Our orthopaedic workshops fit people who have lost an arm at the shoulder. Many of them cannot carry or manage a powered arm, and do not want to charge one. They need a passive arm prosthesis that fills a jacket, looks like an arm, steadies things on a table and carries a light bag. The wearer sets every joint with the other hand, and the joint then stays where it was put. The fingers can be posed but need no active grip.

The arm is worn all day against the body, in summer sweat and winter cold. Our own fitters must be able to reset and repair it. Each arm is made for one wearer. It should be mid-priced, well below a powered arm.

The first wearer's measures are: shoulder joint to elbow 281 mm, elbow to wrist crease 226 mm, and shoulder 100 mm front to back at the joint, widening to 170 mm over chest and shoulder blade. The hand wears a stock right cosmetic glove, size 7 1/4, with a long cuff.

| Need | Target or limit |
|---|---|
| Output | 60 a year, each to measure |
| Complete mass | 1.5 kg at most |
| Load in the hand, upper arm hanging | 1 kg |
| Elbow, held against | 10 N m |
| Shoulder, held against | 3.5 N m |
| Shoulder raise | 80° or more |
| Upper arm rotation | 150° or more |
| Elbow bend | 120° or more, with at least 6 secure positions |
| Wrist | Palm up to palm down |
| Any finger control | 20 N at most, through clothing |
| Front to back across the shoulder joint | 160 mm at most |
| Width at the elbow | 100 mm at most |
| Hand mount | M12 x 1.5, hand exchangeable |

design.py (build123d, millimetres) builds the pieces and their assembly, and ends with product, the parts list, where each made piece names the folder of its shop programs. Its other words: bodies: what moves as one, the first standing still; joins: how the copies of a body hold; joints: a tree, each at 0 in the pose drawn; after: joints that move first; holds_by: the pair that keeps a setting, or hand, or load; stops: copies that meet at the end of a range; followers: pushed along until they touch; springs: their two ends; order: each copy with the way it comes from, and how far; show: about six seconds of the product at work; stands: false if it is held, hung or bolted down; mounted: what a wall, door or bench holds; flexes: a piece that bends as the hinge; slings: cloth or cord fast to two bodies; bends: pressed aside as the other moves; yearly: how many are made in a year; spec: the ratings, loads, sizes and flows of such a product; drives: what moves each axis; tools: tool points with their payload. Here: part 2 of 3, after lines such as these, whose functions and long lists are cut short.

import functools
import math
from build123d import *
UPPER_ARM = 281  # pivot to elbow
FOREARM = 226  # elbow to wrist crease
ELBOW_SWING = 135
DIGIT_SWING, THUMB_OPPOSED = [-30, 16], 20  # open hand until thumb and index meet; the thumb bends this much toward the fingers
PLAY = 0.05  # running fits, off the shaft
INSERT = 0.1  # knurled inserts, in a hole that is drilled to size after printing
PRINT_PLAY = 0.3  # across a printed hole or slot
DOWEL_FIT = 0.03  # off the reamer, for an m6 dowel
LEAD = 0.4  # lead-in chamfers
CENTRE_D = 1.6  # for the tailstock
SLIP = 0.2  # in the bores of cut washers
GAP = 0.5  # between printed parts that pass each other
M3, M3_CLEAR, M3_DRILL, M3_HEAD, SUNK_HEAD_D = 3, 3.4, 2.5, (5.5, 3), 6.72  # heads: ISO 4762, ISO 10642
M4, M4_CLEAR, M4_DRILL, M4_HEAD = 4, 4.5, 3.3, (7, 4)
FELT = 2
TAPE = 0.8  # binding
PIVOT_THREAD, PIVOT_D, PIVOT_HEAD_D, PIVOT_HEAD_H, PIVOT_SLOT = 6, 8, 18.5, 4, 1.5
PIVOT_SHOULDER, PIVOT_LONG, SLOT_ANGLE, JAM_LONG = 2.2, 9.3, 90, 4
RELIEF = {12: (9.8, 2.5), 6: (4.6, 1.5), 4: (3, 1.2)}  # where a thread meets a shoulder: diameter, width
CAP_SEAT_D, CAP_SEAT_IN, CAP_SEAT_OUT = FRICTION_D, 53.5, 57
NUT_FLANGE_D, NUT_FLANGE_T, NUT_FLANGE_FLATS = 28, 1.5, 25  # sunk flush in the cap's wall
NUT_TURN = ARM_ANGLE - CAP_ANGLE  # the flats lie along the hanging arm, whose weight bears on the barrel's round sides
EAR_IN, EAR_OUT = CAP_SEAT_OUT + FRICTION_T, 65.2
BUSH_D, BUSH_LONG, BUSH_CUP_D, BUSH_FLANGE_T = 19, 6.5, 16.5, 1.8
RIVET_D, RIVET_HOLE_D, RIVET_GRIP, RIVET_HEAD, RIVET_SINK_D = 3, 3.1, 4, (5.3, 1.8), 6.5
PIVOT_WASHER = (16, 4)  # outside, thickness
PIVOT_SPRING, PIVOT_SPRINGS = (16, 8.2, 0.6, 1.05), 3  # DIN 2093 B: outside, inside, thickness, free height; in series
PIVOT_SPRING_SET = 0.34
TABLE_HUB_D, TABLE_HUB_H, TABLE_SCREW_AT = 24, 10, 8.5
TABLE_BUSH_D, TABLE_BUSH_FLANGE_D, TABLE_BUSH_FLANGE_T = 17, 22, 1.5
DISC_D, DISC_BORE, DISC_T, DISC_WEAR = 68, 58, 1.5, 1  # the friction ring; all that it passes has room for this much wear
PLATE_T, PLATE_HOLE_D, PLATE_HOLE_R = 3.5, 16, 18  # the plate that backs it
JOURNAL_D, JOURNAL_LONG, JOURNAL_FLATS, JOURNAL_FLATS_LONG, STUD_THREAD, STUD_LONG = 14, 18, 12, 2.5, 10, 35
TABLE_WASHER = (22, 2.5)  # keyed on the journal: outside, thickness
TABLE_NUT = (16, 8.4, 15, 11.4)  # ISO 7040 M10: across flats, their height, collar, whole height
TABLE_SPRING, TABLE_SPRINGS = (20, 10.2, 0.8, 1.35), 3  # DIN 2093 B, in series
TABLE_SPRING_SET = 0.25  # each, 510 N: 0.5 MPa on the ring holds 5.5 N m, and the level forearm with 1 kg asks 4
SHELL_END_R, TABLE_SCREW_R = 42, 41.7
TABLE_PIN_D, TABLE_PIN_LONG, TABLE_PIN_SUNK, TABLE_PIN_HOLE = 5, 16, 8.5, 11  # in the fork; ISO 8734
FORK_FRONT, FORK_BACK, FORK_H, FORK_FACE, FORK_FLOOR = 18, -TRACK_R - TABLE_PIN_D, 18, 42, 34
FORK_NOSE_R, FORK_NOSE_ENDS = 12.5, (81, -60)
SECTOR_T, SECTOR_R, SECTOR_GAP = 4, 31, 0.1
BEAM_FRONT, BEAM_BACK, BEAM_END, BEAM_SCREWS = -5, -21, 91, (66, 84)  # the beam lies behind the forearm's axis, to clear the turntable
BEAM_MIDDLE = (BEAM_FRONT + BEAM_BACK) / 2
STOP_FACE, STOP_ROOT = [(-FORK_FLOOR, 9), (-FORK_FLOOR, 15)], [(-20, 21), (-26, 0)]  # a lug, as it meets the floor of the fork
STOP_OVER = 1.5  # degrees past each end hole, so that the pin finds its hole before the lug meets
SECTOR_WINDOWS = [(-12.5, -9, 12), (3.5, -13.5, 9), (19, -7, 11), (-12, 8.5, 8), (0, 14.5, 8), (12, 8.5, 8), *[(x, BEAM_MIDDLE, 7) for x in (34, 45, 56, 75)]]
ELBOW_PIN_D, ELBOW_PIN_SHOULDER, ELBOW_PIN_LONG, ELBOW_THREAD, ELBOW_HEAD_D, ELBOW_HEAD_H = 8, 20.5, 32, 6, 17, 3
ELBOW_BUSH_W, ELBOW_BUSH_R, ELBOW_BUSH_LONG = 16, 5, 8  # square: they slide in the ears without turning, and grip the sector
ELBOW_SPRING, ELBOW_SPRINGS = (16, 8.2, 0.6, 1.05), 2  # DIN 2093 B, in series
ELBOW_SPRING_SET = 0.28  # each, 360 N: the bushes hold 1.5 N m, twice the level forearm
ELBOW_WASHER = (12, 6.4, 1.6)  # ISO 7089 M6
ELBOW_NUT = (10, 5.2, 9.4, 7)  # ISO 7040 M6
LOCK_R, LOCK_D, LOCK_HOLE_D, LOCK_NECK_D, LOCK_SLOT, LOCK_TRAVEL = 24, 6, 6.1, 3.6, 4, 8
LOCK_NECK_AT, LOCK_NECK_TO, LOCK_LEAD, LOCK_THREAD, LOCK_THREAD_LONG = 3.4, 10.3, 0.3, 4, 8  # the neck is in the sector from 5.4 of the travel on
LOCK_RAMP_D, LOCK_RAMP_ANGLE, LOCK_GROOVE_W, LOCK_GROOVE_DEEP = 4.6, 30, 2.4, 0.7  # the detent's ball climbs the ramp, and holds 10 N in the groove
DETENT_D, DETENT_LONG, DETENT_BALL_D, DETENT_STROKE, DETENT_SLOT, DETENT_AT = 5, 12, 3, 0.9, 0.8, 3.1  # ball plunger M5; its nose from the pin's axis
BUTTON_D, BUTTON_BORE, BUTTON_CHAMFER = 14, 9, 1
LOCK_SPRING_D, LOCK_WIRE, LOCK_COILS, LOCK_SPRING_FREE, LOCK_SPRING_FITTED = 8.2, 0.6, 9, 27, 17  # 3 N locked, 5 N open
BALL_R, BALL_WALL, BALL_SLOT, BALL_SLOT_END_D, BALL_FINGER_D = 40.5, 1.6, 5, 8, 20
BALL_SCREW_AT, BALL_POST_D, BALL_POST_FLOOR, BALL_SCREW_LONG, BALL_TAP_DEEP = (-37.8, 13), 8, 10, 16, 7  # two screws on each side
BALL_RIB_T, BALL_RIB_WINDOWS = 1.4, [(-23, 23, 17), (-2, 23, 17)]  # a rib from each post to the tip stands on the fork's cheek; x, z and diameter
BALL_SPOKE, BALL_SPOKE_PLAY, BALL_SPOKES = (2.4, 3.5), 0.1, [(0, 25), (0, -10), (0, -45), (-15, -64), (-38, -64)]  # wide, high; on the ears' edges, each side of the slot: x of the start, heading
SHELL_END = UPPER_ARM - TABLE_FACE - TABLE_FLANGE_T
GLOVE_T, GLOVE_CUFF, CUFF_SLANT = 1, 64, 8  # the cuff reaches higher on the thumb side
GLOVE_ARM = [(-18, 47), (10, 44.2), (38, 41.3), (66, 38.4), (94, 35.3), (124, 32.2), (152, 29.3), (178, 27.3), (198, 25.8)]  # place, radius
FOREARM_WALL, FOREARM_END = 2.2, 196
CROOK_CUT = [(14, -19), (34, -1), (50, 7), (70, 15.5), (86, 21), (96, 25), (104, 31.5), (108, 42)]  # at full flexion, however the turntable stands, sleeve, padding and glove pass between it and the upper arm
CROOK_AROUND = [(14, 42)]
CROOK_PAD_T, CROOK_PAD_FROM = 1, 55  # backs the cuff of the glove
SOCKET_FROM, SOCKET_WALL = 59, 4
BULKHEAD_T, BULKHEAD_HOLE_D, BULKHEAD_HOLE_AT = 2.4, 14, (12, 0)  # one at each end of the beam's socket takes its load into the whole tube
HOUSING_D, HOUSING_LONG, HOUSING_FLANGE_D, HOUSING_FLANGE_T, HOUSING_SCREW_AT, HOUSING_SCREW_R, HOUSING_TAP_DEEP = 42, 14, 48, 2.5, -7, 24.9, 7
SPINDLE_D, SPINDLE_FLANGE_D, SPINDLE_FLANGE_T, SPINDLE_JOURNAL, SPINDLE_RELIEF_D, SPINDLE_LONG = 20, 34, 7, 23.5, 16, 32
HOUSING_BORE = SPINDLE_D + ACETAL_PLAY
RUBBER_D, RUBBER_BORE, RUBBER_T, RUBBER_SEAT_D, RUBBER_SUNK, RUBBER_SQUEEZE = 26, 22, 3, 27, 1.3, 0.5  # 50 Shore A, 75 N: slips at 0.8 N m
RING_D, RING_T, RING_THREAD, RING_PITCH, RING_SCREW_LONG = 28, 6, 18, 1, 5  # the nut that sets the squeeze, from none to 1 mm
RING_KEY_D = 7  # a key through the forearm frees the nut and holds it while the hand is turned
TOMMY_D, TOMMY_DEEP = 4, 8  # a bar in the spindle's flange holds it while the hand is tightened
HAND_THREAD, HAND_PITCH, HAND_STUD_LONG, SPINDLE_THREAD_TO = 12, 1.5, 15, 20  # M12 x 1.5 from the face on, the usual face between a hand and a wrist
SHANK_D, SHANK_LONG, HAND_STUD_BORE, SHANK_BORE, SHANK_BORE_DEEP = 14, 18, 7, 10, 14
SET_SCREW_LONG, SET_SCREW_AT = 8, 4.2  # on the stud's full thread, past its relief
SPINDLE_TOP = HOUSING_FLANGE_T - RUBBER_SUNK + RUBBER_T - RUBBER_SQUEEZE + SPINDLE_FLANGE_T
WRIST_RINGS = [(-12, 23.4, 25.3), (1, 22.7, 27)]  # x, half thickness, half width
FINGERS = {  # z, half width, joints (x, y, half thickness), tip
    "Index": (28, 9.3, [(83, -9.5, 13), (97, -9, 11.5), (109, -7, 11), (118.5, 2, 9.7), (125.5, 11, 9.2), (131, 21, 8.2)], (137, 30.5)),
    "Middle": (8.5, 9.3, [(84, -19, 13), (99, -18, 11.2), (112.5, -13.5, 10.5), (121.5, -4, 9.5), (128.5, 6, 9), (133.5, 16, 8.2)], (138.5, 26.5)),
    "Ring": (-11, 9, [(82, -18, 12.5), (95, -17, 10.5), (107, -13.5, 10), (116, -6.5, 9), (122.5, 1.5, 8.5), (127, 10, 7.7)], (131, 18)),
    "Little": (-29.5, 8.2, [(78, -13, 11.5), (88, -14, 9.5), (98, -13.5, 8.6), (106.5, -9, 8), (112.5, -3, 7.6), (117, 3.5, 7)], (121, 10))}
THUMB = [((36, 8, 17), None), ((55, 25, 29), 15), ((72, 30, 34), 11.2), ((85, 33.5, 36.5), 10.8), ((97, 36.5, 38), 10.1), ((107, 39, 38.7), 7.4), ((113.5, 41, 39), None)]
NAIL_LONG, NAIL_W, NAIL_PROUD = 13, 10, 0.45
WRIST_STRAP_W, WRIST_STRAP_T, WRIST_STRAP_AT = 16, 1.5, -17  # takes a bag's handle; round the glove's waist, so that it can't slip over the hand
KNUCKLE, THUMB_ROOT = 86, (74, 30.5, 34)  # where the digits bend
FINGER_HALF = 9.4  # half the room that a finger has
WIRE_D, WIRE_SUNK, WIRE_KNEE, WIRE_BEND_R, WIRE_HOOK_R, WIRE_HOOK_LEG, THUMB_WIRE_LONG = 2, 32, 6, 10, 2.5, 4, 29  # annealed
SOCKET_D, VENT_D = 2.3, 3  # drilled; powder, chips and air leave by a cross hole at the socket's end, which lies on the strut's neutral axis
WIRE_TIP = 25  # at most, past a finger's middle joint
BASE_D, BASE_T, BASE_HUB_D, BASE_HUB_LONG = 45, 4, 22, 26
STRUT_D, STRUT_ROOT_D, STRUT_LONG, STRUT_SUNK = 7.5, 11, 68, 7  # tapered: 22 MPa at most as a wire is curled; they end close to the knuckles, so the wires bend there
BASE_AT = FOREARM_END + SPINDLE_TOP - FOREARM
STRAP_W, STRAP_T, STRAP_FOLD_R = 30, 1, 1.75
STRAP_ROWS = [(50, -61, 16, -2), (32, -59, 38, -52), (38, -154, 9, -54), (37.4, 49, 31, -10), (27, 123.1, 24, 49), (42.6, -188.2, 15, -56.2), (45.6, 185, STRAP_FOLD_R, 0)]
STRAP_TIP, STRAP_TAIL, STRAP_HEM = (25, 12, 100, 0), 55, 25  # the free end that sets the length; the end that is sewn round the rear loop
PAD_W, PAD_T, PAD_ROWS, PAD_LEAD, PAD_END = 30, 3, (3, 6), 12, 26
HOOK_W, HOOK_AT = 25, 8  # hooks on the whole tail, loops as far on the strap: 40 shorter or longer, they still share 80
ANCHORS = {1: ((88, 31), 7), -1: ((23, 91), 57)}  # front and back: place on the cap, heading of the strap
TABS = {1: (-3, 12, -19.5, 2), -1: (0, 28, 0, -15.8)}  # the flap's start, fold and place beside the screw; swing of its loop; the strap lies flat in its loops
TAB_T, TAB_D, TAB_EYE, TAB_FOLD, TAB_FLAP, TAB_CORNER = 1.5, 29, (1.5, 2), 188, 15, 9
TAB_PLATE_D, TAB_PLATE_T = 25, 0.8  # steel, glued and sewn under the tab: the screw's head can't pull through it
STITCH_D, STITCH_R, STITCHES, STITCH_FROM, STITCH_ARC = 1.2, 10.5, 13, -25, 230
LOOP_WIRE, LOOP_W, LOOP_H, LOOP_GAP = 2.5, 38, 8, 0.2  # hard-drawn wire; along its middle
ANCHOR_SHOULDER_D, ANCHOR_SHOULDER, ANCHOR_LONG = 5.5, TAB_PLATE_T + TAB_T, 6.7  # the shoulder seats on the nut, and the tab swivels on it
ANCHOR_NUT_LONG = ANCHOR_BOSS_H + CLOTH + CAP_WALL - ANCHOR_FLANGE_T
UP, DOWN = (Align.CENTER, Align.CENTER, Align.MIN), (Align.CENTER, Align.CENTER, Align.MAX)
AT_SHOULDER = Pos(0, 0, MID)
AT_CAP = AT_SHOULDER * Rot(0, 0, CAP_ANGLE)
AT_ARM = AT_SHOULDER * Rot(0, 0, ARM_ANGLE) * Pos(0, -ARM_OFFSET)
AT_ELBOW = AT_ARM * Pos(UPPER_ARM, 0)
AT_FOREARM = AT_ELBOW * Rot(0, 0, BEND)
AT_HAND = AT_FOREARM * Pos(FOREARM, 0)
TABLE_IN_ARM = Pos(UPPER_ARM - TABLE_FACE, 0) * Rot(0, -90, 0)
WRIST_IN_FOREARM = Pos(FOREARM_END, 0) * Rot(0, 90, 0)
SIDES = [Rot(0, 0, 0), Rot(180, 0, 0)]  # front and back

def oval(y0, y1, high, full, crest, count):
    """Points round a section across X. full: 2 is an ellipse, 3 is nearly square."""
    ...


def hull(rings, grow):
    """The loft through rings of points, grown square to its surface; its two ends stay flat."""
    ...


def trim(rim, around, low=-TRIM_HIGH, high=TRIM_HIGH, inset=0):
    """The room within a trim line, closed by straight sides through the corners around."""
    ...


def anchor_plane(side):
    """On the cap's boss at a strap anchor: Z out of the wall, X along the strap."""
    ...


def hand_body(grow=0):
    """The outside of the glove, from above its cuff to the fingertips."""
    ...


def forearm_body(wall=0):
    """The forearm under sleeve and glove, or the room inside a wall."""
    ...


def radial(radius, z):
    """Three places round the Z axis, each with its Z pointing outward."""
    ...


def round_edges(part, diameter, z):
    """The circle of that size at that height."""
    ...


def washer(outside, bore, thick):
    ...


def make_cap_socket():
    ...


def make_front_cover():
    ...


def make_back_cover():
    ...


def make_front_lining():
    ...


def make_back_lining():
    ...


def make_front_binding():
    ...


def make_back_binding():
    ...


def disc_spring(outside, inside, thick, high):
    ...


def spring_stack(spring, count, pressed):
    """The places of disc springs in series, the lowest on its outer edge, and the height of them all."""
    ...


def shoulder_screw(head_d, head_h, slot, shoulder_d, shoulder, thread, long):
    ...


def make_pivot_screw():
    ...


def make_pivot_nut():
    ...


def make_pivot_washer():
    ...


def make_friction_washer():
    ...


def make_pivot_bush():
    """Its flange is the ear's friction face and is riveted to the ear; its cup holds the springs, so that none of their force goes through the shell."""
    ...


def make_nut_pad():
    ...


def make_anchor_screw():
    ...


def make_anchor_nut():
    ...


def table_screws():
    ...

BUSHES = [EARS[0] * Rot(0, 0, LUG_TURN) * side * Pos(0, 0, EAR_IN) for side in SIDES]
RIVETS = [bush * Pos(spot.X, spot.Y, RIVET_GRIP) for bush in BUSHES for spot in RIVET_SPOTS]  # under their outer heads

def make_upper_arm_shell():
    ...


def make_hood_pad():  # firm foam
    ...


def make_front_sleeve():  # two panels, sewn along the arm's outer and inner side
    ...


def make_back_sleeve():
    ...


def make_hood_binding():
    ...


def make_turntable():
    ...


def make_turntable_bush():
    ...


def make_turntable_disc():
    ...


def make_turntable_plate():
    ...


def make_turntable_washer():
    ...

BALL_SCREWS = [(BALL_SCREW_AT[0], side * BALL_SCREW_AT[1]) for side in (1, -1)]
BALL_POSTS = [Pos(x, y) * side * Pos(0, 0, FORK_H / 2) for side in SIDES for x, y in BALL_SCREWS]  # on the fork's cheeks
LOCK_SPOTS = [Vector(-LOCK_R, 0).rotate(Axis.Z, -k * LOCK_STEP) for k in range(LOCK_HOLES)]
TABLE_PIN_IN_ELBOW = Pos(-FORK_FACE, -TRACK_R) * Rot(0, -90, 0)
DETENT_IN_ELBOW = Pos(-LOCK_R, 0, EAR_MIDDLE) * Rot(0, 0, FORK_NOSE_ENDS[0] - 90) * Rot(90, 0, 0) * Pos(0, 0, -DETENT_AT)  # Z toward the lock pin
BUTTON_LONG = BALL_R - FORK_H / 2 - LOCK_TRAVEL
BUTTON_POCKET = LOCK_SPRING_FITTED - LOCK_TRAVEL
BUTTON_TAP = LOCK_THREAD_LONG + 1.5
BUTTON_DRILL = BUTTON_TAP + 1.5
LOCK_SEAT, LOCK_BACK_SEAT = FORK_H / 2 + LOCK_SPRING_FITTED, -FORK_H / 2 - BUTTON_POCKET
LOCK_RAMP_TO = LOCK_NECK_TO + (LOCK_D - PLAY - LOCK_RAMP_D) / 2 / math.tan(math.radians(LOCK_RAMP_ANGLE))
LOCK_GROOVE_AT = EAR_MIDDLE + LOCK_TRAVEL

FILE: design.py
def fork_outline():
    with BuildSketch() as outline:
        with BuildLine():
            front, back = (Vector(FORK_NOSE_R, 0).rotate(Axis.Z, end) for end in FORK_NOSE_ENDS)
            Polyline(front, (-FORK_FLOOR, FORK_FRONT), (-FORK_FACE, FORK_FRONT), (-FORK_FACE, FORK_BACK), (-FORK_FLOOR, FORK_BACK), back)
            ThreePointArc(back, (FORK_NOSE_R, 0), front)
        make_face()
    return outline.sketch


def bush_outline(play=0):
    with BuildSketch() as outline:
        RectangleRounded(ELBOW_BUSH_W - 2 * play, ELBOW_BUSH_W - 2 * play, ELBOW_BUSH_R - play)
    return outline.sketch


def make_elbow_fork():
    with BuildPart() as fork:
        extrude(fork_outline(), FORK_H / 2, both=True)
        Box(2 * FORK_FLOOR, -4 * FORK_BACK, SECTOR_T + 2 * SECTOR_GAP, mode=Mode.SUBTRACT)
        extrude(bush_outline(), FORK_H, both=True, mode=Mode.SUBTRACT)
        with Locations((-LOCK_R, 0)):
            Hole(LOCK_D / 2)
        chamfer([edge for side in (1, -1) for edge in round_edges(fork, LOCK_D, side * FORK_H / 2)], LEAD)
        with Locations(DETENT_IN_ELBOW * Pos(0, 0, DETENT_AT)):
            Cylinder(DETENT_D / 2, 2 * DETENT_LONG, align=DOWN, mode=Mode.SUBTRACT)
        with Locations(*BALL_POSTS):
            Hole(M3 / 2, BALL_TAP_DEEP)
            Hole(M3_DRILL / 2, FORK_H / 2)
        with Locations(Pos(-FORK_FACE, 0) * Rot(0, -90, 0)):
            Cylinder((JOURNAL_D - PLAY) / 2, JOURNAL_LONG, align=UP)
            Cylinder(STUD_THREAD / 2, STUD_LONG, align=UP)
        with Locations(*[side * Pos(-FORK_FACE - JOURNAL_LONG, 0, JOURNAL_FLATS / 2) for side in SIDES]):  # flats for the keyed washer
            Box(JOURNAL_FLATS_LONG, JOURNAL_D, JOURNAL_D, align=(Align.MIN, Align.CENTER, Align.MIN), mode=Mode.SUBTRACT)
        chamfer(fork.faces().sort_by(Axis.X)[0].edges(), 2 * LEAD)
        with Locations(TABLE_PIN_IN_ELBOW):
            Hole((TABLE_PIN_D - DOWEL_FIT) / 2, TABLE_PIN_HOLE)
    return fork.part


def sector_outline():
    lug = [*(Vector(p).rotate(Axis.Z, -STOP_OVER) for p in STOP_FACE), *(Vector(p) for p in STOP_ROOT)]
    with BuildSketch() as outline:
        Circle(SECTOR_R)
        with Locations((0, BEAM_BACK)):
            Rectangle(BEAM_END, BEAM_FRONT - BEAM_BACK, align=Align.MIN)
            Rectangle(4 * SECTOR_R, SECTOR_R, align=(Align.CENTER, Align.MAX), mode=Mode.SUBTRACT)
        Polygon(*[(p.X, -p.Y) for p in lug], align=None)  # stop of the straight arm
        Polygon(*lug[::-1], rotation=-ELBOW_SWING, align=None)  # stop of the bent arm
        fillet(outline.vertices().group_by(Axis.X)[-1], 2)
        for x, y, d in SECTOR_WINDOWS:
            with Locations((x, y)):
                Circle(d / 2, mode=Mode.SUBTRACT)
    return outline.sketch


def make_locking_sector():
    with BuildPart() as sector:
        extrude(sector_outline(), SECTOR_T / 2, both=True)
        with BuildSketch():  # the lock pin's neck runs in the slot, its land only fits the holes
            SlotArc(Edge.make_three_point_arc(LOCK_SPOTS[0], LOCK_SPOTS[1], LOCK_SPOTS[-1]), LOCK_SLOT)
            with Locations(*LOCK_SPOTS):
                Circle(LOCK_HOLE_D / 2)
        extrude(amount=SECTOR_T, both=True, mode=Mode.SUBTRACT)
        Hole(ELBOW_PIN_D / 2)
        with Locations(*[(x, BEAM_MIDDLE) for x in BEAM_SCREWS]):
            Hole(M4 / 2)
    return sector.part


def make_elbow_bush():
    with BuildPart() as bush:
        extrude(bush_outline(PLAY), ELBOW_BUSH_LONG)
        Hole(ELBOW_PIN_D / 2)
        chamfer(round_edges(bush, ELBOW_PIN_D, 0) + round_edges(bush, ELBOW_PIN_D, ELBOW_BUSH_LONG), LEAD)
    return bush.part


def make_elbow_pin():
    return shoulder_screw(ELBOW_HEAD_D, ELBOW_HEAD_H, PIVOT_SLOT, ELBOW_PIN_D - PLAY, ELBOW_PIN_SHOULDER, ELBOW_THREAD, ELBOW_PIN_LONG)


def make_lock_pin():
    land, (neck, wide) = (LOCK_D - PLAY) / 2, RELIEF[LOCK_THREAD]
    mouth, floor = LOCK_GROOVE_W / 2, LOCK_GROOVE_W / 2 - LOCK_GROOVE_DEEP
    with BuildPart() as pin:
        with BuildSketch(Plane.XZ):
            Polygon((0, LOCK_BACK_SEAT), (land, LOCK_BACK_SEAT), (land, LOCK_NECK_AT), (LOCK_NECK_D / 2, LOCK_NECK_AT), (LOCK_NECK_D / 2, LOCK_NECK_TO),
                    (LOCK_RAMP_D / 2, LOCK_NECK_TO), (land, LOCK_RAMP_TO), (land, LOCK_GROOVE_AT - mouth), (land - LOCK_GROOVE_DEEP, LOCK_GROOVE_AT - floor),
                    (land - LOCK_GROOVE_DEEP, LOCK_GROOVE_AT + floor), (land, LOCK_GROOVE_AT + mouth), (land, LOCK_SEAT), (0, LOCK_SEAT), align=None)
        revolve(axis=Axis.Z)
        ends = [Pos(0, 0, seat) * side for seat, side in zip((LOCK_SEAT, LOCK_BACK_SEAT), SIDES)]  # a button goes on each
        with Locations(*ends):
            Cylinder(neck / 2, wide, align=UP)
        with Locations(*[end * Pos(0, 0, wide) for end in ends]):
            Cylinder(LOCK_THREAD / 2, LOCK_THREAD_LONG - wide, align=UP)
        chamfer(round_edges(pin, LOCK_THREAD, LOCK_SEAT + LOCK_THREAD_LONG) + round_edges(pin, LOCK_THREAD, LOCK_BACK_SEAT - LOCK_THREAD_LONG)
                + round_edges(pin, 2 * land, LOCK_SEAT) + round_edges(pin, 2 * land, LOCK_BACK_SEAT), LEAD)
        chamfer(round_edges(pin, 2 * land, LOCK_NECK_AT), LOCK_LEAD)
        with Locations((0, 0, LOCK_SEAT + LOCK_THREAD_LONG)):
            Cone(0, CENTRE_D / 2, CENTRE_D / 2, align=DOWN, mode=Mode.SUBTRACT)
    return pin.part


def make_lock_button():
    with BuildPart() as button:
        Cylinder(BUTTON_D / 2, BUTTON_LONG, align=UP)
        chamfer(round_edges(button, BUTTON_D, BUTTON_LONG), BUTTON_CHAMFER)
        Cylinder(BUTTON_BORE / 2, BUTTON_POCKET, align=UP, mode=Mode.SUBTRACT)
        Cylinder(LOCK_THREAD / 2, BUTTON_POCKET + BUTTON_TAP, align=UP, mode=Mode.SUBTRACT)
        Cylinder(M4_DRILL / 2, BUTTON_POCKET + BUTTON_DRILL, align=UP, mode=Mode.SUBTRACT)
    return button.part


def make_lock_spring():
    return washer(LOCK_SPRING_D, LOCK_SPRING_D - 2 * LOCK_WIRE, LOCK_SPRING_FITTED)


def ball_body(radius, long):
    with BuildPart() as ball:
        with BuildSketch():
            with BuildLine():
                Polyline((0, -radius), (-long, -radius), (-long, 0), (radius, 0))
                CenterArc((0, 0), radius, 0, -90)
            make_face()
        revolve(axis=Axis.X)
    return ball.part


def ball_frame():
    """Posts, ribs and spokes, which lead a load on the elbow into the fork; they run on past the cap's wall."""
    with BuildPart() as frame:
        with BuildSketch(*[Plane.XY.offset(side * (BALL_SLOT + BALL_SPOKE[1]) / 2) for side in (1, -1)]):
            with Locations(*[Pos(x, 0) * Rot(0, 0, heading) for x, heading in BALL_SPOKES]):
                Rectangle(2 * BALL_R, BALL_SPOKE[0], align=(Align.MIN, Align.CENTER))
            add(offset(fork_outline(), BALL_SPOKE_PLAY, mode=Mode.PRIVATE), mode=Mode.SUBTRACT)
        extrude(amount=BALL_SPOKE[1] / 2, both=True)
        with Locations(*BALL_POSTS):
            Cylinder(BALL_POST_D / 2, BALL_R, align=UP)
        with BuildSketch(*[Pos(0, y) * side * Plane.XZ.location for _, y in BALL_SCREWS for side in SIDES]):
            with Locations((BALL_SCREW_AT[0], FORK_H / 2)):
                Rectangle(2 * BALL_R, BALL_R, align=Align.MIN)
            for x, z, d in BALL_RIB_WINDOWS:
                with Locations((x, z)):
                    Circle(d / 2, mode=Mode.SUBTRACT)
        extrude(amount=BALL_RIB_T / 2, both=True)
    return frame.part


def make_elbow_cap():
    long, (x, y) = UPPER_ARM - SHELL_END - DISC_WEAR, (-FORK_FLOOR - 3, BEAM_BACK - 3)
    with BuildPart() as cap:
        add(ball_body(BALL_R, long) - ball_body(BALL_R - BALL_WALL, 2 * long))
        with Locations((x + BALL_SLOT, y + BALL_SLOT)):  # the way of the beam, with a round hole at each end
            Box(3 * BALL_R, 3 * BALL_R, BALL_SLOT, align=(Align.MIN, Align.MIN, Align.CENTER), mode=Mode.SUBTRACT)
        with Locations(Pos(x + BALL_SLOT_END_D / 2, 0) * Rot(-90, 0, 0), Pos(0, y + BALL_SLOT_END_D / 2) * Rot(0, 90, 0)):
            Cylinder(BALL_SLOT_END_D / 2, 2 * BALL_R, align=UP, mode=Mode.SUBTRACT)
        add(ball_frame() & ball_body(BALL_R - BALL_WALL / 2, long))
        with Locations(*[side * Pos(-LOCK_R, 0, BALL_R - 3 * BALL_WALL) for side in SIDES]):
            Cylinder(BALL_FINGER_D / 2, BALL_R, align=UP, mode=Mode.SUBTRACT)
        with Locations(*[post * Pos(0, 0, BALL_R) for post in BALL_POSTS]):
            CounterBoreHole(M3_CLEAR / 2, M3, BALL_R - BALL_POST_FLOOR, BALL_R)
    return cap.part


# ---------------------------------------------------------------- Forearm and wrist

SOCKET_TOP = SECTOR_T / 2 + SOCKET_WALL
RING_SCREW = Pos(0, RING_THREAD / 2, RING_T / 2) * Rot(-90, 0, 0)  # at the tip of the wrist nut's set screw


def housing_screws():
    return [WRIST_IN_FOREARM * place for place in radial(HOUSING_SCREW_R, HOUSING_SCREW_AT)]


def bulkheads():
    with BuildPart() as walls:
        with BuildSketch(*[Plane.YZ.offset(x) for x in (SOCKET_FROM, BEAM_END + SOCKET_WALL - BULKHEAD_T)]):
            Circle(BALL_R)
            with Locations(BULKHEAD_HOLE_AT):
                Circle(BULKHEAD_HOLE_D / 2, mode=Mode.SUBTRACT)
        extrude(amount=BULKHEAD_T)
        with Locations(Rot(0, 0, -ELBOW_SWING - STOP_OVER) * Rot(0, -90, 0)):  # the upper arm at full flexion
            Cylinder(SHELL_END_R + FELT + GAP, UPPER_ARM, align=UP, mode=Mode.SUBTRACT)
    return walls.part


def make_forearm_shell():
    with BuildPart() as shell:
        add(bulkheads())
        with Locations((SOCKET_FROM, BEAM_FRONT + SOCKET_WALL - 1)):  # the rib that takes the beam
            Box(BEAM_END + SOCKET_WALL - SOCKET_FROM, BALL_R, 2 * SOCKET_TOP, align=(Align.MIN, Align.MAX, Align.CENTER))
        with Locations(WRIST_IN_FOREARM):  # the housing's collar
            Cylinder(BALL_R, HOUSING_LONG, align=DOWN)
        add(forearm_body(FOREARM_WALL / 2), mode=Mode.INTERSECT)
        add(forearm_body() - forearm_body(FOREARM_WALL))
        split(bisect_by=Plane.YZ.offset(FOREARM_END), keep=Keep.BOTTOM)
        with Locations(WRIST_IN_FOREARM):
            CounterSinkHole((HOUSING_D + PRINT_PLAY) / 2, (HOUSING_D + PRINT_PLAY) / 2 + LEAD, HOUSING_LONG + 1, 90)
        add(trim(CROOK_CUT[::-1], CROOK_AROUND), mode=Mode.SUBTRACT)
        with Locations((BEAM_END, BEAM_MIDDLE, SECTOR_T / 2)):  # the screws draw the beam against the front wall
            Box(BEAM_END, BEAM_FRONT - BEAM_BACK + PRINT_PLAY, SECTOR_T + PRINT_PLAY, align=(Align.MAX, Align.CENTER, Align.MAX), mode=Mode.SUBTRACT)
        with Locations(*[(x, BEAM_MIDDLE, BALL_R) for x in BEAM_SCREWS]):
            CounterBoreHole(M4_CLEAR / 2, M4, BALL_R - SOCKET_TOP, BALL_R + SOCKET_TOP)
        with Locations(*housing_screws()):
            CounterSinkHole(M3_CLEAR / 2, SUNK_HEAD_D / 2, HOUSING_SCREW_R - HOUSING_D / 2 + 1, 90)
            Cylinder(SUNK_HEAD_D / 2, 1, align=UP, mode=Mode.SUBTRACT)
        with Locations(WRIST_IN_FOREARM * Pos(0, 0, -HOUSING_LONG - RING_T) * RING_SCREW):
            Cylinder(RING_KEY_D / 2, BALL_R, align=UP, mode=Mode.SUBTRACT)
    return shell.part


def make_elbow_padding():
    with BuildPart() as pad:
        add(forearm_body())
        add(trim(CROOK_CUT[::-1], CROOK_AROUND), mode=Mode.INTERSECT)
        add(forearm_body(CROOK_PAD_T), mode=Mode.SUBTRACT)
        split(bisect_by=Plane.YZ.offset(CROOK_PAD_FROM))
    return pad.part


def make_wrist_housing():
    with BuildPart() as housing:
        Cylinder(HOUSING_FLANGE_D / 2, HOUSING_FLANGE_T, align=UP)
        Cylinder(HOUSING_D / 2, HOUSING_LONG, align=DOWN)
        with Locations((0, 0, HOUSING_FLANGE_T)):
            CounterBoreHole(HOUSING_BORE / 2, RUBBER_SEAT_D / 2, RUBBER_SUNK)
        chamfer(round_edges(housing, HOUSING_D, -HOUSING_LONG) + round_edges(housing, HOUSING_BORE, HOUSING_FLANGE_T - RUBBER_SUNK), LEAD)
        with Locations(*radial(HOUSING_D / 2, HOUSING_SCREW_AT)):
            Hole(M3 / 2, HOUSING_TAP_DEEP)
            Hole(M3_DRILL / 2, HOUSING_TAP_DEEP + 1)
    return housing.part


def make_wrist_washer():
    return washer(RUBBER_D, RUBBER_BORE, RUBBER_T)


RING_AT = -SPINDLE_TOP - HOUSING_LONG - RING_T
HAND_SCREW = Pos(-HAND_THREAD / 2, 0, -SET_SCREW_AT) * Rot(0, -90, 0)  # at the tip of the set screw that keeps the hand from undoing
TOMMY_HOLE = Pos(SPINDLE_FLANGE_D / 2, 0, -SPINDLE_FLANGE_T / 2) * Rot(0, 90, 0)


def make_wrist_spindle():
    with BuildPart() as spindle:
        Cylinder(SPINDLE_FLANGE_D / 2, SPINDLE_FLANGE_T, align=DOWN)
        Cylinder((SPINDLE_D - PLAY) / 2, SPINDLE_JOURNAL, align=DOWN)
        Cylinder(SPINDLE_RELIEF_D / 2, SPINDLE_LONG, align=DOWN)
        with Locations((0, 0, -SPINDLE_LONG)):  # thread for the nut, with its relief
            Cylinder(RING_THREAD / 2, SPINDLE_LONG - SPINDLE_JOURNAL - 2 * RING_PITCH, align=UP)
        chamfer(round_edges(spindle, SPINDLE_D - PLAY, -SPINDLE_JOURNAL) + round_edges(spindle, RING_THREAD, -SPINDLE_LONG), LEAD)
        Hole((HAND_THREAD - HAND_PITCH) / 2)
        CounterSinkHole(HAND_THREAD / 2, HAND_THREAD / 2 + LEAD, SPINDLE_THREAD_TO, 90)
        with Locations(HAND_SCREW * Pos(0, 0, -HAND_THREAD / 2)):
            Cylinder(M3 / 2, SPINDLE_FLANGE_D, align=UP, mode=Mode.SUBTRACT)
        with Locations(TOMMY_HOLE):
            Hole(TOMMY_D / 2, TOMMY_DEEP)
    return spindle.part


def make_wrist_nut():
    with BuildPart() as nut:
        Cylinder(RING_D / 2, RING_T, align=UP)
        Hole(RING_THREAD / 2)
        chamfer(round_edges(nut, RING_D, RING_T), LEAD)
        with Locations(RING_SCREW):
            Cylinder(M3 / 2, RING_D - RING_THREAD + 1, mode=Mode.SUBTRACT)
    return nut.part


# ---------------------------------------------------------------- Hand


def digit_plane(name):
    """At a digit's root; from here on its wire lies in this plane, and it sets out along X."""
    if name == "Thumb":
        way = (Vector(THUMB[-2][0]) - Vector(THUMB_ROOT)).normalized()
        return Plane(THUMB_ROOT, x_dir=way, z_dir=Vector(0, 0, 1) - way * way.Z)
    z, _, joints, _ = FINGERS[name]
    return Plane.XY.shift_origin((KNUCKLE, joints[0][1], 0)).offset(z)


def curl_plane(name):
    """At a digit's root, with Z along the line that it bends about."""
    return Plane(digit_plane(name).location * Rot(180 + THUMB_OPPOSED if name == "Thumb" else 0, 0, 0))


def strut_plane(name):
    """At the mouth of the base's socket for a digit's wire, with Z toward the digit and X along the strut's neutral axis."""
    knee, across = digit_plane(name).from_local_coords((-WIRE_KNEE, 0, 0)), curl_plane(name).z_dir
    foot = Vector(BASE_AT + BASE_HUB_LONG - STRUT_SUNK, knee.Y / 6, knee.Z / 6)
    way = (knee - foot).normalized()
    return Plane(foot, x_dir=across - way * across.dot(way), z_dir=way).offset(STRUT_LONG)


def wire_corners(name):
    """The wire runs a little behind the digit's middle, so that its hook lies in the middle."""
    tail = [digit_plane(name).to_local_coords(strut_plane(name).offset(-WIRE_SUNK).origin), Vector(-WIRE_KNEE, 0)]
    if name == "Thumb":
        return [*tail, Vector(THUMB_WIRE_LONG / 3, 0), Vector(THUMB_WIRE_LONG, -WIRE_HOOK_R)]
    joints = FINGERS[name][2]
    x0, y0 = KNUCKLE, joints[0][1]
    knee, tip = Vector(joints[2][0] - x0 - 1, 0), Vector(joints[5][0] - x0 + 1, joints[5][1] - y0 - WIRE_HOOK_R)
    return [*tail, knee, knee + (tip - knee).normalized() * min((tip - knee).length, WIRE_TIP)]


DIGITS = ["Thumb", *FINGERS]


@functools.cache
def make_digit_wire(name):
    with BuildPart() as wire:
        with BuildLine() as path:
            run = FilletPolyline(*wire_corners(name), radius=WIRE_BEND_R)
            hook = JernArc(run @ 1, run % 1, WIRE_HOOK_R, 180)
            Line(hook @ 1, hook @ 1 + (hook % 1) * WIRE_HOOK_LEG)
        with BuildSketch(Plane(run @ 0, z_dir=run % 0)):
            Circle(WIRE_D / 2)
        sweep(path=path.line)
    return wire.part


def digit_room(name):
    return Solid.make_box(45, 28, 28, Plane((0, -14, -14))) if name == "Thumb" else Solid.make_box(70, 80, 2 * FINGER_HALF, Plane((0, -20, -FINGER_HALF)))


def beyond_root(body, name):
    return (digit_plane(name).to_local_coords(body) & digit_room(name)).solids().sort_by_distance((1, 0, 0))[0]


@functools.cache
def digit_body(name):
    """The inside of the glove beyond a digit's root."""
    return beyond_root(hand_body(-GLOVE_T), name)


def make_digit(name):
    with BuildPart() as digit:
        add(digit_body(name))
        add(make_digit_wire(name), mode=Mode.SUBTRACT)
    return digit.part


@functools.cache
def base_body():
    """Flange, hub and a strut toward each digit."""
    with BuildPart() as base:
        with Locations(Pos(BASE_AT, 0) * Rot(0, 90, 0)):
            Cylinder(BASE_D / 2, BASE_T, align=UP)
            Cylinder(BASE_HUB_D / 2, BASE_HUB_LONG, align=UP)
        with Locations(*[strut_plane(name).location for name in DIGITS]):
            Cone(STRUT_ROOT_D / 2, STRUT_D / 2, STRUT_LONG, align=DOWN)
    return base.part


def make_hand_base():
    with BuildPart() as base:
        add(base_body())
        with Locations(*[strut_plane(name).location for name in DIGITS]):  # a socket for each wire
            CounterSinkHole(SOCKET_D / 2, SOCKET_D / 2 + LEAD, WIRE_SUNK + VENT_D / 2, 90)
        with Locations(*[strut_plane(name).offset(-WIRE_SUNK - VENT_D / 2).location * Rot(0, 90, 0) for name in DIGITS]):
            Cylinder(VENT_D / 2, (STRUT_D + STRUT_ROOT_D) / 2 + GAP, mode=Mode.SUBTRACT)
        with Locations(Pos(BASE_AT, 0) * Rot(0, -90, 0)):
            CounterSinkHole((SHANK_D - INSERT) / 2, SHANK_D / 2 + LEAD, SHANK_LONG + GAP, 90)
    return base.part


@functools.cache
def palm_body():
    """The inside of the glove from the base's flange to the roots of the digits."""
    with BuildPart() as palm:
        add(hand_body(-GLOVE_T))
        with Locations((BASE_AT + BASE_T, 0)):
            Box(KNUCKLE - BASE_AT - BASE_T, 120, 120, align=(Align.MIN, Align.CENTER, Align.CENTER), mode=Mode.INTERSECT)
        with Locations(digit_plane("Thumb").location):
            Box(30, 28, 28, align=(Align.MIN, Align.CENTER, Align.CENTER), mode=Mode.SUBTRACT)
    return palm.part


@functools.cache
def hand_frame():
    """The base with its stud's shank, and five spare wires that keep the ways open, as it stands in the palm's mould."""
    with BuildPart() as frame:
        add(base_body())  # stud and wires plug their holes, and tape shuts the cross holes
        for name in DIGITS:
            add(digit_plane(name).location * make_digit_wire(name))
    return frame.part


def make_palm():
    with BuildPart() as palm:
        add(palm_body())
        add(hand_frame(), mode=Mode.SUBTRACT)
    return palm.part


def make_hand_stud():
    neck, wide = RELIEF[HAND_THREAD]
    with BuildPart() as stud:
        Cylinder(SHANK_D / 2, SHANK_LONG, align=UP)  # knurled
        Cylinder(neck / 2, wide, align=DOWN)
        with Locations((0, 0, -wide)):
            Cylinder(HAND_THREAD / 2, HAND_STUD_LONG - wide, align=DOWN)
        chamfer(round_edges(stud, SHANK_D, SHANK_LONG) + round_edges(stud, HAND_THREAD, -HAND_STUD_LONG), 2 * LEAD)
        with Locations((0, 0, SHANK_LONG)):
            CounterBoreHole(HAND_STUD_BORE / 2, SHANK_BORE / 2, SHANK_BORE_DEEP)
    return stud.part


def nail_planes():
    """On the axis of each digit's last joint: X toward the tip, Z out through the nail."""
    ends = [(Vector(*joints[-1][:2], z), Vector(*tip, z), None) for z, _, joints, tip in FINGERS.values()]
    planes = []
    for joint, tip, out in [*ends, (Vector(THUMB[-3][0]), Vector(THUMB[-1][0]), Vector(0, 0.35, 1))]:
        way = (tip - joint).normalized()
        out = out - way * out.dot(way) if out else way.cross(Vector(0, 0, 1))
        planes.append(Plane(tip - way * (NAIL_LONG / 2 + 2.5), x_dir=way, z_dir=out))
    return planes


@functools.cache
def whole_glove():  # sold by size and shade, and its cuff cut to length
    with BuildPart() as glove:
        with BuildSketch(*nail_planes()):
            RectangleRounded(NAIL_LONG, NAIL_W, 0.45 * NAIL_W)
        extrude(amount=NAIL_LONG)
        add(hand_body(NAIL_PROUD), mode=Mode.INTERSECT)
        add(hand_body())
        split(bisect_by=Plane(Pos(GLOVE_CUFF - FOREARM, 0) * Rot(0, 90 - CUFF_SLANT, 0)))
        add(hand_body(-GLOVE_T), mode=Mode.SUBTRACT)
    return glove.part


def make_glove():  # the glove is one seamless skin; its five digits are drawn as its moving parts
    with BuildPart() as glove:
        add(whole_glove())
        add(digit_plane("Thumb").location * digit_room("Thumb"), mode=Mode.SUBTRACT)
        split(bisect_by=Plane.YZ.offset(KNUCKLE), keep=Keep.BOTTOM)
    return glove.part


def make_glove_digit(name):
    with BuildPart() as skin:
        add(beyond_root(whole_glove(), name))
    return skin.part


def make_wrist_strap():  # drawn closed; it laps over the back of the hand
    rows = [(x - FOREARM, r, r) for x, r in GLOVE_ARM[-2:]] + WRIST_RINGS
    rings = [[p + Vector(x, 0, 0) for p in oval(-half, half, wide, 2, 0, 28)] for x, half, wide in rows]
    with BuildPart() as strap:
        add(hull(rings, 2 * WRIST_STRAP_T))
        Box(200, 200, 200, align=(Align.CENTER, Align.MIN, Align.CENTER), mode=Mode.SUBTRACT)
        add(hull(rings, WRIST_STRAP_T))
        with Locations((WRIST_STRAP_AT, 0)):
            Box(WRIST_STRAP_W, 120, 120, align=(Align.MIN, Align.CENTER, Align.CENTER), mode=Mode.INTERSECT)
        add(hand_body(), mode=Mode.SUBTRACT)
    return strap.part


# ---------------------------------------------------------------- Harness

(first_run, first_turn, first_radius, first_slant), *_ = STRAP_ROWS

STRAP_BENDS = [STRAP_TIP, (STRAP_TAIL, -first_turn, first_radius + 2 * STRAP_FOLD_R, -first_slant), (first_run, 180, STRAP_FOLD_R, 0), *STRAP_ROWS]
PAD_BENDS = [(PAD_LEAD, *STRAP_ROWS[PAD_ROWS[0]][1:]), *STRAP_ROWS[PAD_ROWS[0] + 1:PAD_ROWS[1]]]
PAD_LIFT = -(STRAP_T + PAD_T) / 2
HOOK_T = STRAP_FOLD_R - STRAP_T / 2
HOOK_LIFT = (STRAP_T + HOOK_T) / 2


def stretches(bends, last, end_slant=0):
    """The flats and bends of a band in turn, each as places on its middle line with the slant of the section there."""
    at, slant, out = Location(), 0, []
    for run, turn, radius, next_slant in bends:
        out.append([(at, slant), (at * Pos(run, 0), next_slant)])
        at, slant, side = at * Pos(run, 0), next_slant, math.copysign(radius, turn)
        turns = [turn * k / 12 for k in range(13)]
        creep = math.radians(1) * side * math.tan(math.radians(slant))  # along the bend's line, for each degree
        out.append([(at * Rot(0, 0, slant) * Pos(0, 0, side) * Rot(0, -t, 0) * Pos(0, -creep * t, -side) * Rot(0, 0, -slant), slant) for t in turns])
        at = out[-1][-1][0]
    return [*out, [(at, slant), (at * Pos(last, 0), end_slant)]]


def band_corners(at, slant, wide, thick, lift):
    return [(at * Pos(-y * math.tan(math.radians(slant)), y, lift + z)).position for y, z in ((wide / 2, thick / 2), (-wide / 2, thick / 2), (-wide / 2, -thick / 2), (wide / 2, -thick / 2))]


def band(bends, last, wide, thick, lift=0, end_slant=0):
    sections = [[band_corners(at, slant, wide, thick, lift) for at, slant in stretch] for stretch in stretches(bends, last, end_slant)]
    faces = [Face(Wire.make_polygon(end)) for end in (sections[0][0], sections[-1][-1])]
    for stretch in sections:
        edges = [Edge.make_spline(list(points), parameters=list(range(len(points)))) for points in zip(*stretch)]
        faces += [Face.make_surface_from_curves(edges[k - 1], edges[k]) for k in range(4)]
    with BuildPart() as part:
        add(Solid(Shell(faces)), clean=False)
    return part.part


def make_chest_strap():
    return band(STRAP_BENDS, STRAP_HEM, STRAP_W, STRAP_T)


def make_strap_pad():
    return band(PAD_BENDS, PAD_END, PAD_W, PAD_T, PAD_LIFT)


def make_hook_tape():
    return band(STRAP_BENDS[:2], first_run - HOOK_AT, HOOK_W, HOOK_T, HOOK_LIFT)


def make_loop_tape():
    run, _, _, slant = STRAP_ROWS[2]
    return band([(first_run - HOOK_AT, *STRAP_ROWS[0][1:]), STRAP_ROWS[1]], run, HOOK_W, HOOK_T, HOOK_LIFT, slant)


def tab_holes():
    """For the screw's shoulder, and for the stitches round it."""
    with BuildSketch() as holes:
        Circle((ANCHOR_SHOULDER_D + SLIP) / 2)
        with Locations(TAB_EYE):
            with PolarLocations(STITCH_R, STITCHES, STITCH_FROM, STITCH_ARC):
                Circle(STITCH_D / 2)
    return holes.sketch


def make_tab_plate():
    with BuildPart() as plate:
        with Locations(TAB_EYE):
            Cylinder(TAB_PLATE_D / 2, TAB_PLATE_T, align=UP)
        extrude(tab_holes(), TAB_PLATE_T, mode=Mode.SUBTRACT)
    return plate.part


def tab_eye(side):
    """The round part of a tab, notched where the fold runs out beside it."""
    _, fold, beside, _ = TABS[side]
    with BuildSketch() as eye:
        with Locations(TAB_EYE):
            Circle(TAB_D / 2)
        with Locations((fold, beside)):
            Rectangle(TAB_D, STRAP_W + 2 * TAB_T, align=(Align.MIN, Align.CENTER), mode=Mode.SUBTRACT)
    return eye.sketch


def anchor_tab(side):
    start, fold, beside, _ = TABS[side]
    with BuildPart() as tab:
        with BuildSketch(Plane.XZ.offset(-beside)):
            with BuildLine():
                flat = Line((start, TAB_T / 2), (fold, TAB_T / 2))
                turn = JernArc(flat @ 1, flat % 1, 1.5 * TAB_T, TAB_FOLD)
                Line(turn @ 1, turn @ 1 + (turn % 1) * TAB_FLAP)
            trace(line_width=TAB_T)
        extrude(amount=STRAP_W / 2, both=True)
        if beside:
            with BuildSketch(Pos(start, beside - STRAP_W / 2)):
                RegularPolygon(TAB_CORNER, 4)
            extrude(amount=4 * TAB_T, mode=Mode.SUBTRACT)
        extrude(tab_eye(side), TAB_T)
        extrude(tab_holes(), TAB_T, mode=Mode.SUBTRACT)
    return tab.part


def make_front_tab():
    return anchor_tab(1)


def make_rear_tab():
    return anchor_tab(-1)


def make_strap_loop():
    straight = LOOP_W - LOOP_H
    with BuildPart() as loop:
        with BuildLine() as path:
            start = Line((0, LOOP_GAP / 2), (0, straight / 2))
            bow = JernArc(start @ 1, start % 1, LOOP_H / 2, -180)
            bar = Line(bow @ 1, (LOOP_H, -straight / 2))
            bow = JernArc(bar @ 1, bar % 1, LOOP_H / 2, -180)
            Line(bow @ 1, (0, -LOOP_GAP / 2))
        with BuildSketch(Plane.XZ.offset(-LOOP_GAP / 2)):
            Circle(LOOP_WIRE / 2)
        sweep(path=path.line)
    return loop.part


# ---------------------------------------------------------------- Standard parts


def socket_screw(thread, long, head_d=0, head_h=0, sunk=False):
    """ISO 4762; ISO 10642 if sunk; ISO 4026 without a head."""
    with BuildPart() as screw:
        Cylinder(thread / 2, long, align=DOWN)
        if sunk:
            Cone(thread / 2, head_d / 2, (head_d - thread) / 2, align=DOWN)
        elif head_d:
            Cylinder(head_d / 2, head_h, align=UP)
        with BuildSketch(Plane.XY.offset(head_h)):
            RegularPolygon(thread * (0.38 if head_h else 0.3), 6, major_radius=False)
        extrude(amount=-thread * 0.45, mode=Mode.SUBTRACT)
    return screw.part


def dowel(d, long):
    with BuildPart() as pin:
        Cylinder(d / 2, long, align=UP)
        chamfer(pin.edges().filter_by(GeomType.CIRCLE), LEAD)
    return pin.part


def rivet(d, grip, head_d, head_h):
    """As set, with a round head at each end."""
    with BuildPart() as pin:
        with BuildSketch(Plane.XZ):
            with BuildLine():
                head = TangentArc((0, head_h), (head_d / 2, 0), tangent=(1, 0))
                tail = TangentArc((0, -grip - head_h), (head_d / 2, -grip), tangent=(1, 0))
                Polyline(head @ 1, (d / 2, 0), (d / 2, -grip), tail @ 1)
                Line(head @ 0, tail @ 0)
            make_face()
        revolve(axis=Axis.Z)
    return pin.part


def lock_nut(thread, flats, hexagon, collar, high):
    with BuildPart() as nut:
        with BuildSketch():
            RegularPolygon(flats / 2, 6, major_radius=False)
        extrude(amount=hexagon)
        Cylinder(collar / 2, high, align=UP)
        Hole(thread / 2)
    return nut.part


def make_detent_body():
    with BuildPart() as body:
        Cylinder(DETENT_D / 2, DETENT_LONG, align=DOWN)
        chamfer(body.edges().filter_by(GeomType.CIRCLE), LEAD)
        Hole((DETENT_BALL_D + PLAY) / 2, DETENT_LONG - DETENT_BALL_D)
        with Locations((0, 0, -DETENT_LONG)):
            Box(2 * DETENT_D, DETENT_SLOT, DETENT_SLOT, align=UP, mode=Mode.SUBTRACT)
    return body.part


def make_detent_ball():
    with BuildPart() as ball:
        Sphere(DETENT_BALL_D / 2)
    return ball.part


# ---------------------------------------------------------------- Assembly

if __name__ == "__main__":
    pivots = [AT_CAP * Rot(0, 0, NUT_TURN) * side for side in SIDES]
    pivot_stack, pivot_high = spring_stack(PIVOT_SPRING, PIVOT_SPRINGS, PIVOT_SPRING_SET)
    pivot_floor = EAR_IN + BUSH_FLANGE_T + PIVOT_WASHER[1]
    pivot_head = pivot_floor + pivot_high
    anchors = {side: AT_CAP * anchor_plane(side).location for side in ANCHORS}
    tabs = {side: at * Pos(0, 0, TAB_PLATE_T) for side, at in anchors.items()}
    loops = {side: tabs[side] * Pos(fold, beside, 2 * TAB_T) * Rot(0, swing, 0) for side, (_, fold, beside, swing) in TABS.items()}
    under_loop = loops[1] * Pos(LOOP_H, 0, -STRAP_FOLD_R)
    strap = stretches(STRAP_BENDS, STRAP_HEM)
    at_strap = under_loop * strap[6][0][0].inverse()
    at_pad = at_strap * strap[7 + 2 * PAD_ROWS[0]][0][0] * Pos(-PAD_LEAD, 0)
    at_table = AT_ARM * TABLE_IN_ARM
    table_stack, table_high = spring_stack(TABLE_SPRING, TABLE_SPRINGS, TABLE_SPRING_SET)
    table_top = TABLE_HUB_H + TABLE_BUSH_FLANGE_T
    elbow_stack, elbow_high = spring_stack(ELBOW_SPRING, ELBOW_SPRINGS, ELBOW_SPRING_SET)
    bush_top = SECTOR_T / 2 + ELBOW_BUSH_LONG
    at_lock = AT_ELBOW * Pos(-LOCK_R, 0)
    at_wrist = AT_FOREARM * WRIST_IN_FOREARM
    at_spindle = at_wrist * Pos(0, 0, SPINDLE_TOP)
    digits = {name: AT_HAND * digit_plane(name).location for name in DIGITS}

    pivot_screw, pivot_nut, pivot_bush, pivot_washer = make_pivot_screw(), make_pivot_nut(), make_pivot_bush(), make_pivot_washer()
    friction_washer, nut_pad, jam_screw = make_friction_washer(), make_nut_pad(), socket_screw(PIVOT_THREAD, JAM_LONG)
    pivot_spring, table_spring, elbow_spring = (disc_spring(*spring[:3], spring[3] - pressed) for spring, pressed in (
        (PIVOT_SPRING, PIVOT_SPRING_SET), (TABLE_SPRING, TABLE_SPRING_SET), (ELBOW_SPRING, ELBOW_SPRING_SET)))
    anchor_screw, anchor_nut, tab_plate, strap_loop = make_anchor_screw(), make_anchor_nut(), make_tab_plate(), make_strap_loop()
    elbow_bush, lock_button, ear_rivet = make_elbow_bush(), make_lock_button(), rivet(RIVET_D, RIVET_GRIP, *RIVET_HEAD)
    table_screw, wrist_screw = socket_screw(M3, 12, SUNK_HEAD_D, sunk=True), socket_screw(M3, 10, SUNK_HEAD_D, sunk=True)
    cap_screw, beam_screw = socket_screw(M3, BALL_SCREW_LONG, *M3_HEAD), socket_screw(M4, 10, *M4_HEAD)

    assembly = Compound(children=[
        AT_CAP * make_cap_socket(),  # Cap socket-1
        AT_CAP * make_front_cover(),  # Front cover-1
        AT_CAP * make_back_cover(),  # Back cover-1
        AT_CAP * make_front_lining(),  # Front lining-1
        AT_CAP * make_back_lining(),  # Back lining-1
        AT_CAP * make_front_binding(),  # Front binding-1
        AT_CAP * make_back_binding(),  # Back binding-1
        *[at * Pos(0, 0, CAP_SEAT_IN) * pivot_nut for at in pivots],  # Pivot nut
        *[at * Pos(0, 0, CAP_SEAT_IN - NUT_FLANGE_T - FELT) * nut_pad for at in pivots],  # Nut pad
        *[at * Pos(0, 0, CAP_SEAT_OUT) * friction_washer for at in pivots],  # Friction washer
        *[AT_ARM * at * pivot_bush for at in BUSHES],  # Pivot bush
        *[AT_ARM * at * ear_rivet for at in RIVETS],  # Ear rivet
        *[at * Pos(0, 0, EAR_IN + BUSH_FLANGE_T) * pivot_washer for at in pivots],  # Pivot washer
        *[at * Pos(0, 0, pivot_floor) * place * pivot_spring for at in pivots for place in pivot_stack],  # Pivot spring
        *[AT_SHOULDER * side * Pos(0, 0, pivot_head) * Rot(0, 0, SLOT_ANGLE) * pivot_screw for side in SIDES],  # Pivot screw
        *[at * Pos(0, 0, pivot_head - PIVOT_LONG - JAM_LONG) * SIDES[1] * jam_screw for at in pivots],  # Jam screw
        *[at * Pos(0, 0, -ANCHOR_NUT_LONG) * anchor_nut for at in anchors.values()],  # Anchor nut
        *[at * tab_plate for at in anchors.values()],  # Tab plate
        *[at * Pos(0, 0, ANCHOR_SHOULDER) * anchor_screw for at in anchors.values()],  # Anchor screw
        tabs[1] * make_front_tab(),  # Front tab-1
        tabs[-1] * make_rear_tab(),  # Rear tab-1
        *[at * strap_loop for at in loops.values()],  # Strap loop
        at_strap * make_chest_strap(),  # Chest strap-1
        at_pad * make_strap_pad(),  # Strap pad-1
        under_loop * Pos(HOOK_AT, 0) * make_loop_tape(),  # Loop tape-1
        at_strap * make_hook_tape(),  # Hook tape-1
        AT_ARM * make_upper_arm_shell(),  # Upper arm shell-1
        AT_ARM * make_hood_pad(),  # Hood pad-1
        AT_ARM * make_front_sleeve(),  # Front sleeve-1
        AT_ARM * make_back_sleeve(),  # Back sleeve-1
        AT_ARM * make_hood_binding(),  # Hood binding-1
        at_table * make_turntable(),  # Turntable-1
        *[AT_ARM * at * table_screw for at in table_screws()],  # Turntable screw
        at_table * Pos(0, 0, TABLE_HUB_H) * make_turntable_bush(),  # Turntable bush-1
        at_table * Pos(0, 0, -DISC_T) * make_turntable_disc(),  # Turntable disc-1
        at_table * Pos(0, 0, -DISC_T - PLATE_T) * make_turntable_plate(),  # Turntable plate-1
        at_table * Pos(0, 0, table_top) * Rot(0, 0, 90) * make_turntable_washer(),  # Turntable washer-1
        *[at_table * Pos(0, 0, table_top + TABLE_WASHER[1]) * place * table_spring for place in table_stack],  # Turntable spring
        at_table * Pos(0, 0, table_top + TABLE_WASHER[1] + table_high) * lock_nut(STUD_THREAD, *TABLE_NUT),  # Turntable nut-1
        AT_ELBOW * make_elbow_fork(),  # Elbow fork-1
        AT_ELBOW * TABLE_PIN_IN_ELBOW * Pos(0, 0, -TABLE_PIN_SUNK) * dowel(TABLE_PIN_D, TABLE_PIN_LONG),  # Turntable pin-1
        *[AT_ELBOW * side * Pos(0, 0, SECTOR_T / 2) * elbow_bush for side in SIDES],  # Elbow bush
        *[AT_ELBOW * Pos(0, 0, bush_top) * place * elbow_spring for place in elbow_stack],  # Elbow spring
        AT_ELBOW * Pos(0, 0, bush_top + elbow_high) * make_elbow_pin(),  # Elbow pin-1
        AT_ELBOW * SIDES[1] * Pos(0, 0, bush_top) * washer(*ELBOW_WASHER),  # Elbow washer-1
        AT_ELBOW * SIDES[1] * Pos(0, 0, bush_top + ELBOW_WASHER[2]) * lock_nut(ELBOW_THREAD, *ELBOW_NUT),  # Elbow nut-1
        at_lock * make_lock_pin(),  # Lock pin-1
        at_lock * Pos(0, 0, FORK_H / 2) * make_lock_spring(),  # Lock spring-1
        *[at_lock * side * Pos(0, 0, FORK_H / 2 + lift) * lock_button for side, lift in zip(SIDES, (LOCK_TRAVEL, 0))],  # Lock button
        AT_ELBOW * DETENT_IN_ELBOW * make_detent_body(),  # Detent body-1
        AT_ELBOW * DETENT_IN_ELBOW * Pos(0, 0, DETENT_STROKE - DETENT_BALL_D / 2) * make_detent_ball(),  # Detent ball-1
        AT_ELBOW * make_elbow_cap(),  # Elbow cap-1
        *[AT_ELBOW * post * Pos(0, 0, BALL_POST_FLOOR) * cap_screw for post in BALL_POSTS],  # Elbow cap screw
        AT_FOREARM * make_locking_sector(),  # Locking sector-1
        AT_FOREARM * make_forearm_shell(),  # Forearm shell-1
        *[AT_FOREARM * Pos(x, BEAM_MIDDLE, SOCKET_TOP) * beam_screw for x in BEAM_SCREWS],  # Beam screw
        AT_FOREARM * make_elbow_padding(),  # Elbow padding-1
        at_wrist * make_wrist_housing(),  # Wrist housing-1
        *[AT_FOREARM * at * wrist_screw for at in housing_screws()],  # Wrist screw
        at_wrist * Pos(0, 0, HOUSING_FLANGE_T - RUBBER_SUNK) * make_wrist_washer(),  # Wrist washer-1
        at_spindle * make_wrist_spindle(),  # Wrist spindle-1
        at_spindle * Pos(0, 0, RING_AT) * make_wrist_nut(),  # Wrist nut-1
        at_spindle * Pos(0, 0, RING_AT) * RING_SCREW * Pos(0, 0, RING_SCREW_LONG) * socket_screw(M3, RING_SCREW_LONG),  # Wrist nut screw-1
        at_spindle * HAND_SCREW * Pos(0, 0, SET_SCREW_LONG) * socket_screw(M3, SET_SCREW_LONG),  # Set screw-1
        at_spindle * make_hand_stud(),  # Hand stud-1
        AT_HAND * make_hand_base(),  # Hand base-1
        AT_HAND * make_palm(),  # Palm-1
        digits["Thumb"] * make_digit_wire("Thumb"),  # Thumb wire-1
        digits["Index"] * make_digit_wire("Index"),  # Index wire-1
        digits["Middle"] * make_digit_wire("Middle"),  # Middle wire-1
        digits["Ring"] * make_digit_wire("Ring"),  # Ring wire-1
        digits["Little"] * make_digit_wire("Little"),  # Little wire-1
        digits["Thumb"] * make_digit("Thumb"),  # Thumb-1
        digits["Index"] * make_digit("Index"),  # Index finger-1
        digits["Middle"] * make_digit("Middle"),  # Middle finger-1
        digits["Ring"] * make_digit("Ring"),  # Ring finger-1
        digits["Little"] * make_digit("Little"),  # Little finger-1
        AT_HAND * make_glove(),  # Glove-1
        digits["Thumb"] * make_glove_digit("Thumb"),  # Glove thumb-1
        digits["Index"] * make_glove_digit("Index"),  # Glove index-1
        digits["Middle"] * make_glove_digit("Middle"),  # Glove middle-1
        digits["Ring"] * make_glove_digit("Ring"),  # Glove ring-1
        digits["Little"] * make_glove_digit("Little"),  # Glove little-1
        AT_HAND * make_wrist_strap(),  # Wrist strap-1
    ])


# ---------------------------------------------------------------- Product


def spot(at, *point):
    return [round(v, 3) for v in (at * Pos(*point)).position]


def toward(at, *way):
    return [round(v, 5) for v in (at * Pos(*way)).position - at.position]


def made(name, material, finish=None, **words):
    return {name: {"folder": name.lower().replace(" ", "_"), "material": material, **({"finish": finish} if finish else {}), **words}}


def thread(male, d, pitch, start, end):
    return {"male": male, "d": d, "pitch": pitch, "from": [0, 0, start], "to": [0, 0, end]}


def copies(name, count):
    return [f"{name}-{k + 1}" for k in range(count)]


def put(names, way, travel):
    return {"put": [names] if isinstance(names, str) else names, "from": way, "travel": travel}


def laid(name, how="wound"):  # "wound": laid along its edge or strap, and sewn as it goes
    return {"put": [name], "in_place": how}


def both_pivots(name, sign, travel):
    return [put(f"{name}-{k + 1}", toward(side, 0, 0, sign), travel) for k, side in enumerate(SIDES)]


def stacked(name, first, count, way):
    return [put(f"{name}-{first + k}", way, 30) for k in range(count)]


def tape(kind, material, wide, grams):
    return {"bought": f"{kind} binding tape {wide} x {TAPE}, folded round the edge as it is sewn", "material": material, "finish": f"{BEIGE} {material}", "grams": grams}


def both_anchors(name, sign, travel):
    return [put(f"{name}-{k + 1}", toward(AT_CAP * anchor_plane(side).location, 0, 0, sign), travel) for k, side in enumerate(ANCHORS)]


SKIN, GLOVE_SKIN, BEIGE, WHITE = "#c69060", "#bd824c", "#c99f62", "#ebe6d8"
STAINLESS, NYLON, ACETAL, ALUMINIUM, BRASS = "stainless steel 303", "PA12", "acetal (POM)", "aluminium 6061-T6", "brass C360"
FOAMS = {name: name if name == "Thumb" else f"{name} finger" for name in DIGITS}
ROOTS = {name: AT_HAND * digit_plane(name).location for name in DIGITS}
CURL = {name: toward(AT_HAND * curl_plane(name).location, 0, 0, 1) for name in DIGITS}
SLEEVES, DETENT = ["Front sleeve-1", "Back sleeve-1"], "slotted steel ball plunger, M5, 12 long, ball 3, stroke 0.9, from 6 to 12 N"
SKINS = {name: f"Glove {name.lower()}" for name in DIGITS}
GLOVE = {"bought": "cosmetic glove for a passive hand, right, size 7 1/4, with long cuff", "material": "silicone", "finish": f"{GLOVE_SKIN} plastic"}
DOWN_ARM, DOWN_FOREARM, UP_FOREARM, FRONT, BACK = toward(AT_ARM, 1, 0, 0), toward(AT_FOREARM, 1, 0, 0), toward(AT_FOREARM, -1, 0, 0), [0, 0, 1], [0, 0, -1]
